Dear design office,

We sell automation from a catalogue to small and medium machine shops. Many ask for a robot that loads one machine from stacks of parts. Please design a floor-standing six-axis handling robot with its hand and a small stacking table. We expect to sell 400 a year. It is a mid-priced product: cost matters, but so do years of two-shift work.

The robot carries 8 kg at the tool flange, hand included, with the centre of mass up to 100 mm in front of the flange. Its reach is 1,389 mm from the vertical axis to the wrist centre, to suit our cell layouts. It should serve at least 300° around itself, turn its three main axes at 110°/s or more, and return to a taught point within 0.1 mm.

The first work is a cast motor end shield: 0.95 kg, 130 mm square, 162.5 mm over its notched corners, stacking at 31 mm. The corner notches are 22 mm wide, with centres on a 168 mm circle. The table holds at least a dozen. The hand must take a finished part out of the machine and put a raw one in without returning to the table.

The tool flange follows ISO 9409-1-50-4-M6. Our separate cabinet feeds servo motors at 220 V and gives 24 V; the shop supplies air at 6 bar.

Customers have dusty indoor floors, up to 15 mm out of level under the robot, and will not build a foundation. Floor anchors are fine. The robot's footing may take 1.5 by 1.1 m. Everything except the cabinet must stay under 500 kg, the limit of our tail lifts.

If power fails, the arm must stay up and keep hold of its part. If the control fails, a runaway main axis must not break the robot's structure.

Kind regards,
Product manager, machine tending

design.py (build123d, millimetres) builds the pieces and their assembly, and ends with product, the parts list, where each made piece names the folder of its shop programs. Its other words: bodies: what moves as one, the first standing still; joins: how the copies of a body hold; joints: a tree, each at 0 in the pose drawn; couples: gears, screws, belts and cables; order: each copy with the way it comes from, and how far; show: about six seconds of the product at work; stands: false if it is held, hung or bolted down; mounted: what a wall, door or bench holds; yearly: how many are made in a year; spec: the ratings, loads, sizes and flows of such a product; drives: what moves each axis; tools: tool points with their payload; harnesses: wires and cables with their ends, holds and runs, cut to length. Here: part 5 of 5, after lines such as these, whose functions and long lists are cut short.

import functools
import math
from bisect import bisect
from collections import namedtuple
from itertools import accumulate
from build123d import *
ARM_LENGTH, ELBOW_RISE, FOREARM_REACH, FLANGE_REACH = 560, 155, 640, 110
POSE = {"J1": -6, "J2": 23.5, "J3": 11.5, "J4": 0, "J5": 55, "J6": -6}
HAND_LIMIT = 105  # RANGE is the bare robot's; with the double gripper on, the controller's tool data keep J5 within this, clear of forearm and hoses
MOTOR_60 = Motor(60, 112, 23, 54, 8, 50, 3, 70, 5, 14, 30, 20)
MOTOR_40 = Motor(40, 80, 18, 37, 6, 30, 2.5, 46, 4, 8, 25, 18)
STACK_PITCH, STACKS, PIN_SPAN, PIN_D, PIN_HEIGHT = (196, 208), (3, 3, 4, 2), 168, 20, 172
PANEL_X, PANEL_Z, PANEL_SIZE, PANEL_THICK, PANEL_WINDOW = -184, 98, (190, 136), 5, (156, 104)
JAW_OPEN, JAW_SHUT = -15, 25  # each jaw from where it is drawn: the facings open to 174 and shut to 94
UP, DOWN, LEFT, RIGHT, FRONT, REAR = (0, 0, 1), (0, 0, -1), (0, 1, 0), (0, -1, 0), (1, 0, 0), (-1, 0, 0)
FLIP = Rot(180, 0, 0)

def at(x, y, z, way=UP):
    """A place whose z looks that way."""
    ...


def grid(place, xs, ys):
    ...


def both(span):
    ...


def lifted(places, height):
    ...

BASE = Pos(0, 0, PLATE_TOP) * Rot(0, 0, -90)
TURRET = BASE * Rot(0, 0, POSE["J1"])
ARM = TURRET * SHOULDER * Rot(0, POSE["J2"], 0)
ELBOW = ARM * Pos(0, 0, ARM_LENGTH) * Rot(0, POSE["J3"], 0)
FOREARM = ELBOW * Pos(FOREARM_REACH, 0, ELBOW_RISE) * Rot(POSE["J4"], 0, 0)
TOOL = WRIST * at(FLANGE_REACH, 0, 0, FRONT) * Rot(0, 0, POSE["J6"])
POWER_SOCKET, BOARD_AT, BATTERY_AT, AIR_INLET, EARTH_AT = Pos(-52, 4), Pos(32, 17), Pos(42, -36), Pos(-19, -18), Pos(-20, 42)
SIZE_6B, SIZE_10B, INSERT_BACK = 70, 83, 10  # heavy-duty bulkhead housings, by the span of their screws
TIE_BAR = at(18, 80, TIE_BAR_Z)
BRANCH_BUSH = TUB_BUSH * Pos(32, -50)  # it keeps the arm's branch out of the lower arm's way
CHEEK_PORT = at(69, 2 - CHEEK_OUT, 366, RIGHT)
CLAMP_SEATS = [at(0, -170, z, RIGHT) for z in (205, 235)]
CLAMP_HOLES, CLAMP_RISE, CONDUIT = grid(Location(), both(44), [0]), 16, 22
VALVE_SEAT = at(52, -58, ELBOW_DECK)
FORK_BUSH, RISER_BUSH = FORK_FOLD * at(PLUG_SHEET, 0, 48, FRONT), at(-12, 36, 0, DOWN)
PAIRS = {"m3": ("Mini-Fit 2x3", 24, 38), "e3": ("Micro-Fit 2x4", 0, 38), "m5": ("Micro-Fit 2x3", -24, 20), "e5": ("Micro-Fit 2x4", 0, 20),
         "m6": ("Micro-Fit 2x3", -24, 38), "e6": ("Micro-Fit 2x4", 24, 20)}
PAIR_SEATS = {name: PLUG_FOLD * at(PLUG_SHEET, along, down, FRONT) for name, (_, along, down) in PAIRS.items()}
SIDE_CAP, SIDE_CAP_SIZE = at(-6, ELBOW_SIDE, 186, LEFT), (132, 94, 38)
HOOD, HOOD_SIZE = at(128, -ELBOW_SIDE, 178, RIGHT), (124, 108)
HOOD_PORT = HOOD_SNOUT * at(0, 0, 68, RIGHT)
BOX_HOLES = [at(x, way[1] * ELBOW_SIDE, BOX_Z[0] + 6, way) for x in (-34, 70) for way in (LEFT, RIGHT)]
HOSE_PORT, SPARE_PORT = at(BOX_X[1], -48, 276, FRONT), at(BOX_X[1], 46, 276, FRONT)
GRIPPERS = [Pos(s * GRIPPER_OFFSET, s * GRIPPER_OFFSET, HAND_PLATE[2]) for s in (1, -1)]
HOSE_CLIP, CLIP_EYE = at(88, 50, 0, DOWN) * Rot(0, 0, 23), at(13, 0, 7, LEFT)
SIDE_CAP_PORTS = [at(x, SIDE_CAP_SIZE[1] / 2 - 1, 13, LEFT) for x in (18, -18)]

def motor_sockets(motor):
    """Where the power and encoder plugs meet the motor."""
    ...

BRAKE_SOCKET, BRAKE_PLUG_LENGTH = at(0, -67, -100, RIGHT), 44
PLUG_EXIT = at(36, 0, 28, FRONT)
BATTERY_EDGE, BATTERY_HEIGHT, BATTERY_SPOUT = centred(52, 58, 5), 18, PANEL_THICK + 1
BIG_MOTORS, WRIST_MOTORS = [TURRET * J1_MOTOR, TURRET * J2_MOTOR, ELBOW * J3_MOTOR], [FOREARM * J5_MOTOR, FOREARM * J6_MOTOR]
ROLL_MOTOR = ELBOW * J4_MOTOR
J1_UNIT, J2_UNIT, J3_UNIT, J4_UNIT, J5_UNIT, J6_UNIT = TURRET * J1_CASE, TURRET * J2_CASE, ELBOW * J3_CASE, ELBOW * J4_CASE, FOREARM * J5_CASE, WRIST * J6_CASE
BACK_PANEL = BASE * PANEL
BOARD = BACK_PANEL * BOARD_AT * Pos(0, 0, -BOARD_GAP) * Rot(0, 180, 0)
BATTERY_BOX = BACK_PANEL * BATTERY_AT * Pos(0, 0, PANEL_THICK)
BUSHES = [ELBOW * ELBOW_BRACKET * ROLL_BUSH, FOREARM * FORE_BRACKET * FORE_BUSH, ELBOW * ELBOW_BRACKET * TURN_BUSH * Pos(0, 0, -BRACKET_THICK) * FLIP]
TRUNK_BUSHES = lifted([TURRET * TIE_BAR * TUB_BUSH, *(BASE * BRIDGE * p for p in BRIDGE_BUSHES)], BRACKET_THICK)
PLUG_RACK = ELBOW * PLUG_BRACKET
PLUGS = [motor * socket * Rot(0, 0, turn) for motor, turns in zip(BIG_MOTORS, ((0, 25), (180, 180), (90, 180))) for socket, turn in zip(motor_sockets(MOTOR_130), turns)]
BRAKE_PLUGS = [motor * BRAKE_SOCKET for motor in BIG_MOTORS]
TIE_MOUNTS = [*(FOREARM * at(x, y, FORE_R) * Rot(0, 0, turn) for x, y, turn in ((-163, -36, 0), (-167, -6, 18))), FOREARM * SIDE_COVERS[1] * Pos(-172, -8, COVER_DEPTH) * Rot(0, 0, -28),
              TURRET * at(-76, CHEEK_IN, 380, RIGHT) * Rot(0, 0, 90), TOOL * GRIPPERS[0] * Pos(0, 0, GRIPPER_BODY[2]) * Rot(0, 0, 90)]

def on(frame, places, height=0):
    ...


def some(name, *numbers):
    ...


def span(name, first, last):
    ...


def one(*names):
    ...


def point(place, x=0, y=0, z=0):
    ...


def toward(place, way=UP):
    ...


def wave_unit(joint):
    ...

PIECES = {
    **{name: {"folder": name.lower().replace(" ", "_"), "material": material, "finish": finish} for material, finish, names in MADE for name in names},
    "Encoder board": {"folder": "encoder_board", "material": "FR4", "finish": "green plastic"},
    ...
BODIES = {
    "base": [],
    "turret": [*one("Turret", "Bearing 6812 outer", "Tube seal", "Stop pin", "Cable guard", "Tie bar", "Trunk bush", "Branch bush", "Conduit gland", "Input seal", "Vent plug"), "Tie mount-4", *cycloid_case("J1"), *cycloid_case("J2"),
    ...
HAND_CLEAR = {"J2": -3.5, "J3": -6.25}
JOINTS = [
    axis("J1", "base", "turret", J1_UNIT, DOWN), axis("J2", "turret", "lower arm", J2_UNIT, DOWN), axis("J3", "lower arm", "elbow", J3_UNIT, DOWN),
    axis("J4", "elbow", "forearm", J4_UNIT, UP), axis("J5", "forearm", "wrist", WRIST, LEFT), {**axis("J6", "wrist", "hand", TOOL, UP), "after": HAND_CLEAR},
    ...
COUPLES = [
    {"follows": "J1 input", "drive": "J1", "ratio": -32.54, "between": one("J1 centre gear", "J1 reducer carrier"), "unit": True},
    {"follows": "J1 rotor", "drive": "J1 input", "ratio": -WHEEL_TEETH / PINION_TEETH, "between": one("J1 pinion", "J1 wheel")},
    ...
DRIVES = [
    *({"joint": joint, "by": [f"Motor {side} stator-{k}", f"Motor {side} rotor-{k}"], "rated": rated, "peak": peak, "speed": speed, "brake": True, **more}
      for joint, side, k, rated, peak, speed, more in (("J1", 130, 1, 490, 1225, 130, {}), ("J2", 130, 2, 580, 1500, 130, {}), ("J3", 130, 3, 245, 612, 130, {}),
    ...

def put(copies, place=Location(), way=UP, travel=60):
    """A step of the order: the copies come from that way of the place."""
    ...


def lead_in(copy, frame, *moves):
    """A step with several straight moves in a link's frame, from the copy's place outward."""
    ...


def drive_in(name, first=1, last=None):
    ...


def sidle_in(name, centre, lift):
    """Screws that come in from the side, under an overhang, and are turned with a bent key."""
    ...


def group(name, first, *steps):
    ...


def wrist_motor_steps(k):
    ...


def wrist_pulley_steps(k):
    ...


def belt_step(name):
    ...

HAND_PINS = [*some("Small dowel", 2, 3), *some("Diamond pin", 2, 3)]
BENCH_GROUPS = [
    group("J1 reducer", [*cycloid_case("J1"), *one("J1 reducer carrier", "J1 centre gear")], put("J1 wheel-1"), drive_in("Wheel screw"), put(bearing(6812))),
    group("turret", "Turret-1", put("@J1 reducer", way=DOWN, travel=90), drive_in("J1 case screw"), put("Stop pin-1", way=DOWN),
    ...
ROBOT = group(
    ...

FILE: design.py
    put(wave_unit("J5"), FOREARM, LEFT), drive_in("J5 case screw"), drive_in("J5 output screw"), put("@J6 gearhead", J6_UNIT, travel=70), drive_in("J6 case screw"),
    put("@trunnion", FOREARM, RIGHT), drive_in("Trunnion screw"), *wrist_pulley_steps(1),
    *wrist_motor_steps(1), *wrist_motor_steps(2), belt_step("J5 belt"), belt_step("J6 belt"),
    put("Forearm bracket-1", FOREARM, LEFT, 120), drive_in("Forearm bracket screw"),
    put("Cable bush-1", ELBOW, REAR), lead_in("Cable bush-2", FOREARM, (14, 0, 0), (0, 150, 0)), lead_in("Cable bush-3", ELBOW, (24, 0, 0), (0, 100, 0)),
    put("Side cap-1", ELBOW, LEFT), drive_in("Side cap screw"), put(some("Lead grommet", 1, 2), ELBOW, DOWN, 12),
    put("Side cover-1", FOREARM, LEFT), drive_in("Side cover screw", 1, 6), put("Side cover-2", FOREARM, RIGHT), drive_in("Side cover screw", 7, 12),
    put("Rear cap-1", ELBOW, REAR), drive_in("Rear cap screw"), put("@flange", TOOL, travel=20), drive_in("Flange screw"))
ORDER = [
    {"put": ["Floor plate-1"]}, put(span("Leveller", 1, 4), travel=70), put(span("Lock nut", 1, 4), way=DOWN, travel=45), put(one("Foot dowel", "Foot diamond pin")),
    *BENCH_GROUPS, ROBOT, put("@robot"), *sidle_in("Foot bolt", BASE, 10),
    put("Centring ring-1", TOOL, travel=20), put("@hand", TOOL, travel=20), drive_in("Hand screw"), put(some("Tie mount", 1, 2), FOREARM), put("Tie mount-3", FOREARM, RIGHT),
    put("@box", ELBOW, travel=110), *(step for k, p in enumerate(on(ELBOW, BOX_HOLES), 1) for step in (put(f"Earth lock washer-{k + 1}", p, travel=10), drive_in("Box screw", k, k))),
    group("table", "Table top-1", put(span("Table leg", 1, 4), way=DOWN), put(some("Side rail", 1, 2), way=DOWN, travel=150), put("Cross rail-1", way=DOWN),
          put(span("Table foot", 1, 4), way=DOWN), put(span("Guide pin", 1, 8)), drive_in("Pin screw"), *(put(f"End cap-{k}", travel=180) for k in range(1, sum(STACKS) + 1))),
    put("@table", way=FRONT, travel=500),
]
JOINS = [
    *([a, b, "press"] for a, b in (("Tube seal-1", "Turret-1"), ("Input seal-1", "Turret-1"), ("Input seal-2", "Elbow housing-1"), ("Trunnion seal-1", "Forearm-1"),
                                   ("Bearing 6812 outer-1", "Turret-1"), ("Bearing 6812 inner-1", "J1 centre gear-1"),
                                   ("Bearing 6810 outer-1", "Forearm-1"), ("Bearing 6810 inner-1", "Trunnion-1"), ("Bearing 6806 outer-1", "J4 wave generator-1"),
                                   ("Bearing 6806 inner-1", "J4 hollow shaft-1"), ("Dowel-1", "Tool flange-1"), ("Neck dowel-1", "J4 collar-1"),
                                   ("Small dowel-1", "Wrist body-1"), ("Diamond pin-1", "Tool flange-1"), ("Stop pin-1", "Turret-1"),
                                   ("Foot dowel-1", "Floor plate-1"), ("Foot diamond pin-1", "Floor plate-1"), ("Shaft seal-1", "Trunnion-1"), ("Shaft key-3", "J6 wave generator-1"))),
    *([copy, f"{seat}-1", "press"] for name, seat in (("Tube bush", "Cable tube"), ("Core plug", "Lower arm"), ("Shaft key", "J6 shaft"),
                                                     ("Clinch nut", "Plug bracket")) for copy in some(name, 1, 2)),
    *([copy, "Hand plate-1", "press"] for copy in HAND_PINS),
    *([f"Bearing 698 {side}-{k}", seat, "press"] for side, seat in (("inner", "J6 shaft-1"), ("outer", "Trunnion-1")) for k in (1, 2)),
    ["Felt ring-1", "J4 collar-1", "glue"], *([f"Pad facing-{k}", f"Finger pad-{k}", "glue"] for k in range(1, 5)),
    *([f"Tie mount-{k}", seat, "glue"] for k, seat in enumerate(("Forearm-1", "Forearm-1", "Side cover-2", "Turret-1", "Gripper body-1"), 1)),
    *([f"Table leg-{k}", other, "weld"] for k in range(1, 5) for other in ("Table top-1", f"Table foot-{k}", f"Side rail-{2 - k % 2}")),  # MAG fillets
    *(["Cross rail-1", rail, "weld"] for rail in some("Side rail", 1, 2)),
]


# ================================================================ Wiring
# The cabinet, which is left out, holds the six drives, the brake relays and the stop circuit that cuts them.
# Power socket: 220 V phases and earth for each motor (6 A for J1 to J3, 2.6 A for J4, 1.1 A for J5 and J6), 24 V for each brake (0.8 A, 0.3 A) and for the two valves (0.05 A).
# Signal socket, on the encoder board: 5 V at 0.07 A and an RS-485 pair for each encoder. Battery box: 4.5 V for the turn counters.
# Earth: the base has its own screw; turret, elbow and forearm are earthed through their motors' flanges, the box cover by serrated washers.
# The lower arm carries no electric part: the wires pass it in one unbroken conduit from gland to gland.
# Screens: each has a pin of its own (FG) in every plug, and is earthed through the board's brass spacers.
# Twist: between its two holds on the J1 axis (400 mm) and on the J4 axis (412 mm) the bundle is loose and greased, so each member twists alone.
# The encoder cable, 4.4 mm across, bears 456 degrees a metre; J1 asks 425 and J4 437 at the ends of their ranges.
# Service loop: from the tie bridge the leads lie in loops at both sides of the base, and let the connector plate come out by 180 mm.
# Air: 6 bar from the inlet to the valves, whose springs leave the grippers shut when the power fails.
ENCODER_CORES = [("+5V", "red"), ("GND", "black"), ("SD+", "blue"), ("SD-", "white"), ("VBAT", "orange"), ("GND", "grey"), ("FG", "green")]
MOTOR_CORES = [("U", "red"), ("V", "white"), ("W", "black"), ("PE", "green-yellow"), ("BRAKE+", "brown"), ("BRAKE-", "blue")]
MOTOR_AMPS = {1: 6, 2: 6, 3: 6, 4: 2.6, 5: 1.1, 6: 1.1}


def encoder_net(core, k):
    return f"E{k}_{core}" if core.startswith("SD") else core


def motor_wires(k, start, to):
    """A 130 mm motor has a plug of its own for the brake."""
    big, first = k <= 3, 6 * (k - 1) * (start == "power")
    sizes = [("AWG18" if big else "AWG22", MOTOR_AMPS[k])] * 4 + [("AWG24", 0.8 if big else 0.3)] * 2
    return [["PE" if core == "PE" else f"M{k}_{core}", f"{start}.{first + pin}", f"b{k}.{pin - 4}" if big and pin > 4 and to == f"m{k}" else f"{to}.{pin}",
             f"{size} PTFE flex {colour}", 0 if core == "PE" else amps] for pin, ((core, colour), (size, amps)) in enumerate(zip(MOTOR_CORES, sizes), 1)]


def encoder_cable(k, start, to):
    first = len(ENCODER_CORES) * ((k - 1) % 3) * (start in ("low", "high"))
    return {"kind": "6x0.1 PTFE screened twisted-pair torsion robot cable", "d": 4.4, "from": start, "to": to,
            "cores": [[encoder_net(core, k), str(first + pin), str(pin), colour, 0.07 * (core != "FG")] for pin, (core, colour) in enumerate(ENCODER_CORES, 1)]}


def end(copy, by, place, **more):
    return {**({"on": copy} if copy else {}), "by": by, "at": point(place), "out": toward(place), "row": toward(place, FRONT), **more}


def hold(place, **how):
    return {**how, "at": point(place), "along": toward(place)}

def on_mount(k, rise, climb=0):
    return hold(TIE_MOUNTS[k - 1] * at(0, 0, rise, LEFT) * Rot(climb, 0, 0), tie=f"Tie mount-{k}")


def covered(cover, *way):
    return {"via": list(way), "cover": cover}


def via(frame, *points):
    return [point(frame, *p) for p in points]


SOCKET_BACK = BACK_PANEL * POWER_SOCKET * Pos(0, 0, PANEL_THICK - INSERT_BACK) * FLIP
VALVE = ELBOW * VALVE_SEAT
ENDS = {
    "power": end("Power socket-1", "ferrule", SOCKET_BACK,
                 pins={"PE": point(SOCKET_BACK, 10, -24), **{str(k): point(p) for k, p in enumerate(grid(SOCKET_BACK, range(-10, 11, 4), range(-15, 16, 5)), 1)}}),
    "low": {"board": "Encoder board-1", "ref": "J2", "keyed": "black housing"},
    "high": {"board": "Encoder board-1", "ref": "J3", "keyed": "white housing"},
    "earth": end("Earth screw-1", "ring M4", BACK_PANEL * EARTH_AT * at(0, 0, -0.6, RIGHT), row=toward(BOARD)),
    "air": end("Air inlet-1", "fitting", BACK_PANEL * AIR_INLET * Pos(0, 0, PANEL_THICK - 16) * FLIP),
    "coils": end("Valve block-1", "JST XH 3", VALVE * at(-23, 8, 34, REAR)),
    "supply": end("Valve block-1", "fitting", VALVE * at(-23, 10, 14, REAR)),
}
MOTOR_ENDS = {
    **{f"{kind}{k}": end(f"Motor 130 housing-{k}", by, PLUGS[2 * k - 2 + n] * PLUG_EXIT, drawn=f"{plug}-{k}", keyed=f"label J{k}")
       for k in (1, 2, 3) for n, (kind, by, plug) in enumerate((("m", "M23 6", "Angled plug"), ("e", "M23 12", "Encoder plug")))},
    **{f"b{k}": end(f"Motor 130 housing-{k}", "M12 3", p, drawn=f"Brake plug-{k}", keyed=f"label J{k}") for k, p in enumerate(lifted(BRAKE_PLUGS, BRAKE_PLUG_LENGTH), 1)},
    **{f"{kind}{k}": end(copy, by, motor * socket, keyed=f"label J{k}")
       for k, copy, motor, size in ((4, "Motor 60 housing-1", ROLL_MOTOR, MOTOR_60), (5, "Motor 40 housing-1", WRIST_MOTORS[0], MOTOR_40), (6, "Motor 40 housing-2", WRIST_MOTORS[1], MOTOR_40))
       for kind, by, socket in zip("me", ("Micro-Fit 2x3", "DF11 2x4"), motor_sockets(size))},
}


def pair(name, side, mate):
    return {f"x{name}": end("Plug bracket-1", PAIRS[name][0], PLUG_RACK * PAIR_SEATS[name] * side, mates=f"{mate}.x{name}", keyed=f"label J{name[1]}")}


def branch(name):
    return {"m3": "J3 power", "e3": "J3 encoder"}.get(name, "Wrist")


def branch_ends(harness):
    return {key: value for name in PAIRS if branch(name) == harness for key, value in {**pair(name, Location(), "Arm"), name: MOTOR_ENDS[name]}.items()}


def arm_end(name):
    return f"x{name}" if name in PAIRS else name


CONDUIT_COVER, HOSE_COVER = "conduit 16", "white spiral"
ARM_HARNESS = {
    "name": "Arm", "after": "Hub cover screw-8",
    "ends": {**ENDS, **{name: MOTOR_ENDS[name] for name in MOTOR_ENDS if name[1] in "124"}, **{key: value for name in PAIRS for key, value in pair(name, FLIP, branch(name)).items()}},
    "holds": {**{name: hold(bush * Pos(0, 0, -2), by=f"Trunk bush-{k}") for k, (name, bush) in enumerate(zip(("tub", "foot", "root"), TRUNK_BUSHES), 1)},
              "bar": hold(TURRET * TIE_BAR * BRANCH_BUSH * Pos(0, 0, 2), by="Branch bush-1"),
              "wall": on_mount(4, 10),
              "cheek": hold(TURRET * CHEEK_PORT * Pos(0, 0, 6), by="Conduit gland-1"),
              **{name: hold(ARM * seat * at(0, 0, CLAMP_RISE, LEFT), by=f"Conduit clamp-{k}") for k, (name, seat) in enumerate(zip(("lower", "upper"), CLAMP_SEATS), 1)},
              "hood": hold(ELBOW * HOOD * HOOD_PORT * Pos(0, 0, 6), by="Hood gland-1"),
              "fork": hold(PLUG_RACK * FORK_BUSH * Pos(0, 0, -1), by="Fork bush-1"),
              "riser": hold(PLUG_RACK * RISER_BUSH * Pos(0, 0, -1), by="Riser bush-1")},
    "runs": [
        covered("braid", "power", 330, *via(BASE, (-145, 54, 102), (-105, 72, 106), (-58, 108, 114), (-16, 96, 122), (-22, 52, 122), (-62, 18, 100)), "root"),
        covered("braid", "low", 315, *via(BASE, (-105, -72, 106), (-58, -108, 118), (-16, -96, 126), (-22, -52, 124), (-62, -18, 102)), "root"),
        covered("braid", "high", 315, *via(BASE, (-135, -18, 100), (-102, -52, 90), (-66, -98, 86), (-24, -92, 90), (-26, -50, 100), (-62, -18, 94)), "root"),
        ["air", 315, *via(BASE, (-145, 22, 80), (-108, 56, 78), (-70, 98, 76), (-28, 92, 78), (-30, 48, 84), (-64, 16, 88)), "root"],
        ["power", 110, *via(BASE, (-140, 40, 108)), "earth"],
        ["root", 116, *via(BASE, (-64, 0, 23), (-36, 0, 11), (-8, 0, 23)), "foot"],
        ["foot", 406, *via(BASE, (6, 0, 120), (0, 0, 190), (0, 0, 330)), "tub"],
        covered("sleeve", "tub", 265, *via(TURRET, (-4, 22, 498), (-16, 70, 480), (-30, 98, 405)), "wall"),
        covered("sleeve", "wall", 180, *via(TURRET, (-160, 100, 382), (-203, 70, 381)), "m1"),
        covered("sleeve", "wall", 250, *via(TURRET, (-150, 100, 392), (-222, 56, 420), (-240, 16, 433)), "b1"),
        ["wall", 188, *via(TURRET, (-128, 104, 388), (-168, 86, 410), (-183, 60, 446)), "e1"],
        covered("sleeve", "tub", 225, *via(TURRET, (10, 22, 490), (52, 60, 474), (95, 66, 427)), "m2"),
        covered("sleeve", "tub", 310, *via(TURRET, (8, 24, 492), (50, 72, 474), (100, 90, 412), (150, 110, 382)), "b2"),
        ["tub", 295, *via(TURRET, (5, 25, 498), (35, 110, 488), (85, 160, 447)), "e2"],
        covered("braid", "tub", 115, *via(TURRET, (5, -8, 482), (27, -42, 482)), "bar", 165, *via(TURRET, (35, -54, 400), (50, -74, 372), (66, -98, 366)), "cheek"),
        covered(CONDUIT_COVER, "cheek", 510, *via(TURRET, (88, -200, 365), (150, -235, 430), (190, -215, 560)), "lower"),
        covered(CONDUIT_COVER, "lower", 30, "upper"),
        covered(CONDUIT_COVER, "upper", 455, *via(ARM, (-25, -188, 430), (-15, -178, 560)), "hood"),
        covered("braid", "hood", 195, *via(ELBOW, (90, -144, 136), (116, -98, 166), (108, -58, 182)), "fork"),
        *(["fork", length, f"x{name}"] for name, length in zip(PAIRS, (80, 100, 125, 105, 120, 90))),
        ["fork", 120, *via(ELBOW, (20, -44, 188), (-6, -38, 206)), "riser"],
        covered("sleeve", "riser", 180, *via(ELBOW, (-14, -18, 280), (-10, 25, 298), (20, 37, 301)), "m4"),
        ["riser", 140, *via(ELBOW, (-18, -22, 268), (-24, 12, 281)), "e4"], ["riser", 75, "coils"], ["riser", 60, "supply"]],
    "wires": [*(wire for k in MOTOR_AMPS for wire in motor_wires(k, "power", arm_end(f"m{k}"))), ["PE", "power.PE", "earth.1", "1.5 mm2 green-yellow"],
              *([net, f"power.{36 + pin}", f"coils.{pin}", f"AWG24 PTFE flex {colour}", 0.1] for pin, (net, colour) in enumerate((("VALVE1", "yellow"), ("VALVE2", "violet"), ("0V", "blue")), 1))],
    "cables": [*(encoder_cable(k, "low" if k <= 3 else "high", arm_end(f"e{k}")) for k in MOTOR_AMPS), {"kind": "PU hose 4x2.5", "d": 4, "from": "air", "to": "supply"}],
}
LEAD_PORTS = [{"port": hold(p, by=f"Lead grommet-{k}")} for k, p in enumerate(on(ELBOW * SIDE_CAP, SIDE_CAP_PORTS, -2), 1)]
BRANCHES = [
    {"name": "Wrist", "after": "Forearm bracket screw-2", "ends": branch_ends("Wrist"),
     "holds": {name: hold(bush * Pos(0, 0, -2), by=f"Cable bush-{k}") for k, (name, bush) in enumerate(zip(("roll", "neck", "turn"), BUSHES), 1)},
     "runs": [["xm5", 65, "turn"], ["xm6", 55, "turn"], ["xe5", 98, *via(ELBOW, (2, 58, 210), (-22, 58, 196)), "turn"], ["xe6", 126, *via(ELBOW, (22, 67, 212), (-8, 68, 200)), "turn"],
              ["turn", 95, *via(ELBOW, (-85, 22, 170)), "roll"],
              ["roll", 418, *via(ELBOW, (50, 0, ELBOW_RISE - 10), (140, 0, ELBOW_RISE)), "neck"], ["neck", 70, "m5"], ["neck", 70, "e5"],
              ["neck", 125, *via(FOREARM, (-235, -14, -28)), "m6"], ["neck", 130, *via(FOREARM, (-235, 12, -28)), "e6"]],
     "wires": [wire for k in (5, 6) for wire in motor_wires(k, f"xm{k}", f"m{k}")], "cables": [encoder_cable(k, f"xe{k}", f"e{k}") for k in (5, 6)]},
    {"name": "J3 power", "after": "Cable bush-3", "ends": {**branch_ends("J3 power"), "b3": MOTOR_ENDS["b3"]}, "holds": LEAD_PORTS[0], "wires": motor_wires(3, "xm3", "m3"),
     "runs": [covered("sleeve", "xm3", 110, *via(ELBOW, (22, 80, 186)), "port"),
              covered("sleeve", "port", 380, *via(ELBOW, (28, 98, 98), (72, 100, 55), (76, 104, -60), (44, 105, -128), (12, 105, -136)), "b3"),
              covered("sleeve", "port", 385, *via(ELBOW, (28, 78, 100), (72, 26, 62), (78, 14, 0), (76, 4, -58), (42, -10, -88), (10, -8, -96)), "m3")]},
    {"name": "J3 encoder", "after": "Cable bush-3", "ends": branch_ends("J3 encoder"), "holds": LEAD_PORTS[1], "cables": [encoder_cable(3, "xe3", "e3")],
     "runs": [["xe3", 118, *via(ELBOW, (-6, 84, 184)), "port"], ["port", 295, *via(ELBOW, (-32, 92, 98), (-70, 78, 45), (-72, 92, -35), (-66, 130, -74)), "e3"]]},
]
GRIPPER_PORTS = [gripper * at(38, y, 18, FRONT) for gripper in GRIPPERS for y in both(44)]
# The hoses' first loop is cut for all of J4, their last for J5 within HAND_LIMIT and for all of J6. On the hand they lie clear of the table's guide pins.
HOSES = {
    "name": "Gripper air", "after": "Tie mount-3",
    "ends": {**{f"valve {k}": end("Valve block-1", "fitting", p) for k, p in enumerate(grid(VALVE * at(23, 0, 32, FRONT), both(17), both(12)), 1)},
             **{f"gripper {k}": end(f"Gripper body-{(k + 1) // 2}", "fitting", TOOL * p) for k, p in enumerate(GRIPPER_PORTS, 1)}},
    "holds": {"box": hold(ELBOW * HOSE_PORT, by="Hose grommet-1"), "first": on_mount(2, 13, 24), "second": on_mount(1, 12), "side": on_mount(3, 12),
              "hand": hold(TOOL * HOSE_CLIP * CLIP_EYE, by="Hose clip-1"), "palm": on_mount(5, 10)},
    "runs": [*([f"valve {k}", 130, *via(ELBOW, (140, -58, 278)), "box"] for k in range(1, 5)),
             covered(HOSE_COVER, "box", 500, *via(FOREARM, (-395, -40, 130), (-335, 0, 150), (-275, 50, 150), (-220, 75, 120), (-190, 55, 80), (-176, 22, 63)), "first"),
             covered(HOSE_COVER, "first", 32, "second"),
             covered(HOSE_COVER, "second", 112, *via(FOREARM, (-162, -72, 54), (-162, -91, 24)), "side"),
             covered(HOSE_COVER, "side", 830, *via(TOOL, (-73, -250, -146), (-62, -340, -84), (-24, -372, 10), (30, -316, 80), (60, -212, 80), (68, -110, 38)), "hand"),
             ["hand", 100, *via(TOOL, (112, 74, 2), (122, 66, 24), (120, 44, 30)), "gripper 1"], ["hand", 105, *via(TOOL, (118, 78, 0), (124, 88, 22)), "gripper 2"],
             ["hand", 160, *via(TOOL, (118, 76, 0), (126, 76, 32), (102, 62, 56)), "palm"],
             ["palm", 150, *via(TOOL, (16, 44, 52), (6, -18, 34)), "gripper 4"], ["palm", 180, *via(TOOL, (18, 44, 54), (4, -56, 38)), "gripper 3"]],
    "cables": [{"kind": "PU hose 4x2.5 blue", "d": 4, "from": f"valve {k}", "to": f"gripper {k}"} for k in range(1, 5)],
}
HARNESSES = [
    ARM_HARNESS, *BRANCHES,
    {"name": "Battery", "after": "Earth screw-1",
     "ends": {"cells": end("Battery box-1", "lead", BATTERY_BOX * at(0, 0, -BATTERY_SPOUT, DOWN), pitch=1.6), "board": {"board": "Encoder board-1", "ref": "J4", "fitted_in_place": True}},
     "holds": {}, "runs": [["cells", 115, *via(BACK_PANEL * BATTERY_AT, (-2, 4, -30), (-8, 40, -46)), "board"]],
     "wires": [["CELLS", "cells.1", "board.1", "AWG24 red", 0.01], ["GND", "cells.2", "board.2", "AWG24 black", 0.01]]},
    HOSES,
]


def jaws_at(first, second):
    return {f"jaw {k}": stroke for k, stroke in enumerate((first, first, second, second), 1)}


def upright(j1, j2, j3):
    return {"J1": j1, "J2": j2, "J3": j3, "J4": 0, "J5": -j2 - j3, "J6": j1}


LIFTED, OVER_STACK, ON_STACK, JAW_GRIP = upright(0, *HAND_CLEAR.values()), upright(6.73, 8.1, -16), upright(6.73, 11.07, -11.85), -9.4
SWUNG_PAST = upright(-2, *HAND_CLEAR.values())  # J1 comes to every taught point from its lower side, which keeps the play of its gears out
product = {
    "name": "Six-axis handling robot, 8 kg, with double gripper",
    "yearly": 400,
    "pieces": PIECES,
    "bodies": BODIES,
    "joins": JOINS,
    "joints": JOINTS,
    "couples": COUPLES,
    "drives": DRIVES,
    "tools": [{"on": "Tool flange-1", "at": point(TOOL), "payload_kg": 8, "soft_limits": {"J5": [limit - POSE["J5"] for limit in both(2 * HAND_LIMIT)]}}],
    "harnesses": HARNESSES,
    "order": ORDER,
    "show": [{"move": move, "seconds": seconds} for move, seconds in (
        (LIFTED, 0.5), ({**OVER_STACK, **jaws_at(JAW_OPEN, JAW_SHUT)}, 0.6), (ON_STACK, 0.5), (jaws_at(JAW_GRIP, JAW_SHUT), 0.4), (jaws_at(JAW_OPEN, JAW_SHUT), 0.3), (OVER_STACK, 0.5),
        ({"J1": 70, "J2": -30, "J3": -25, "J4": 90, "J5": -20, "J6": 180, **jaws_at(JAW_SHUT, JAW_OPEN)}, 1.5), ({**SWUNG_PAST, **jaws_at(0, 0)}, 1.5), (LIFTED, 0.3), (upright(0, 0, 0), 0.5))],
    "stands": False,
    "mounted": [*span("Leveller", 1, 4), *span("Table foot", 1, 4)],
    "spec": {"grams": 439000, "volts": 220, "mates": [["Tool flange-1", "PCD 50"]]},
}
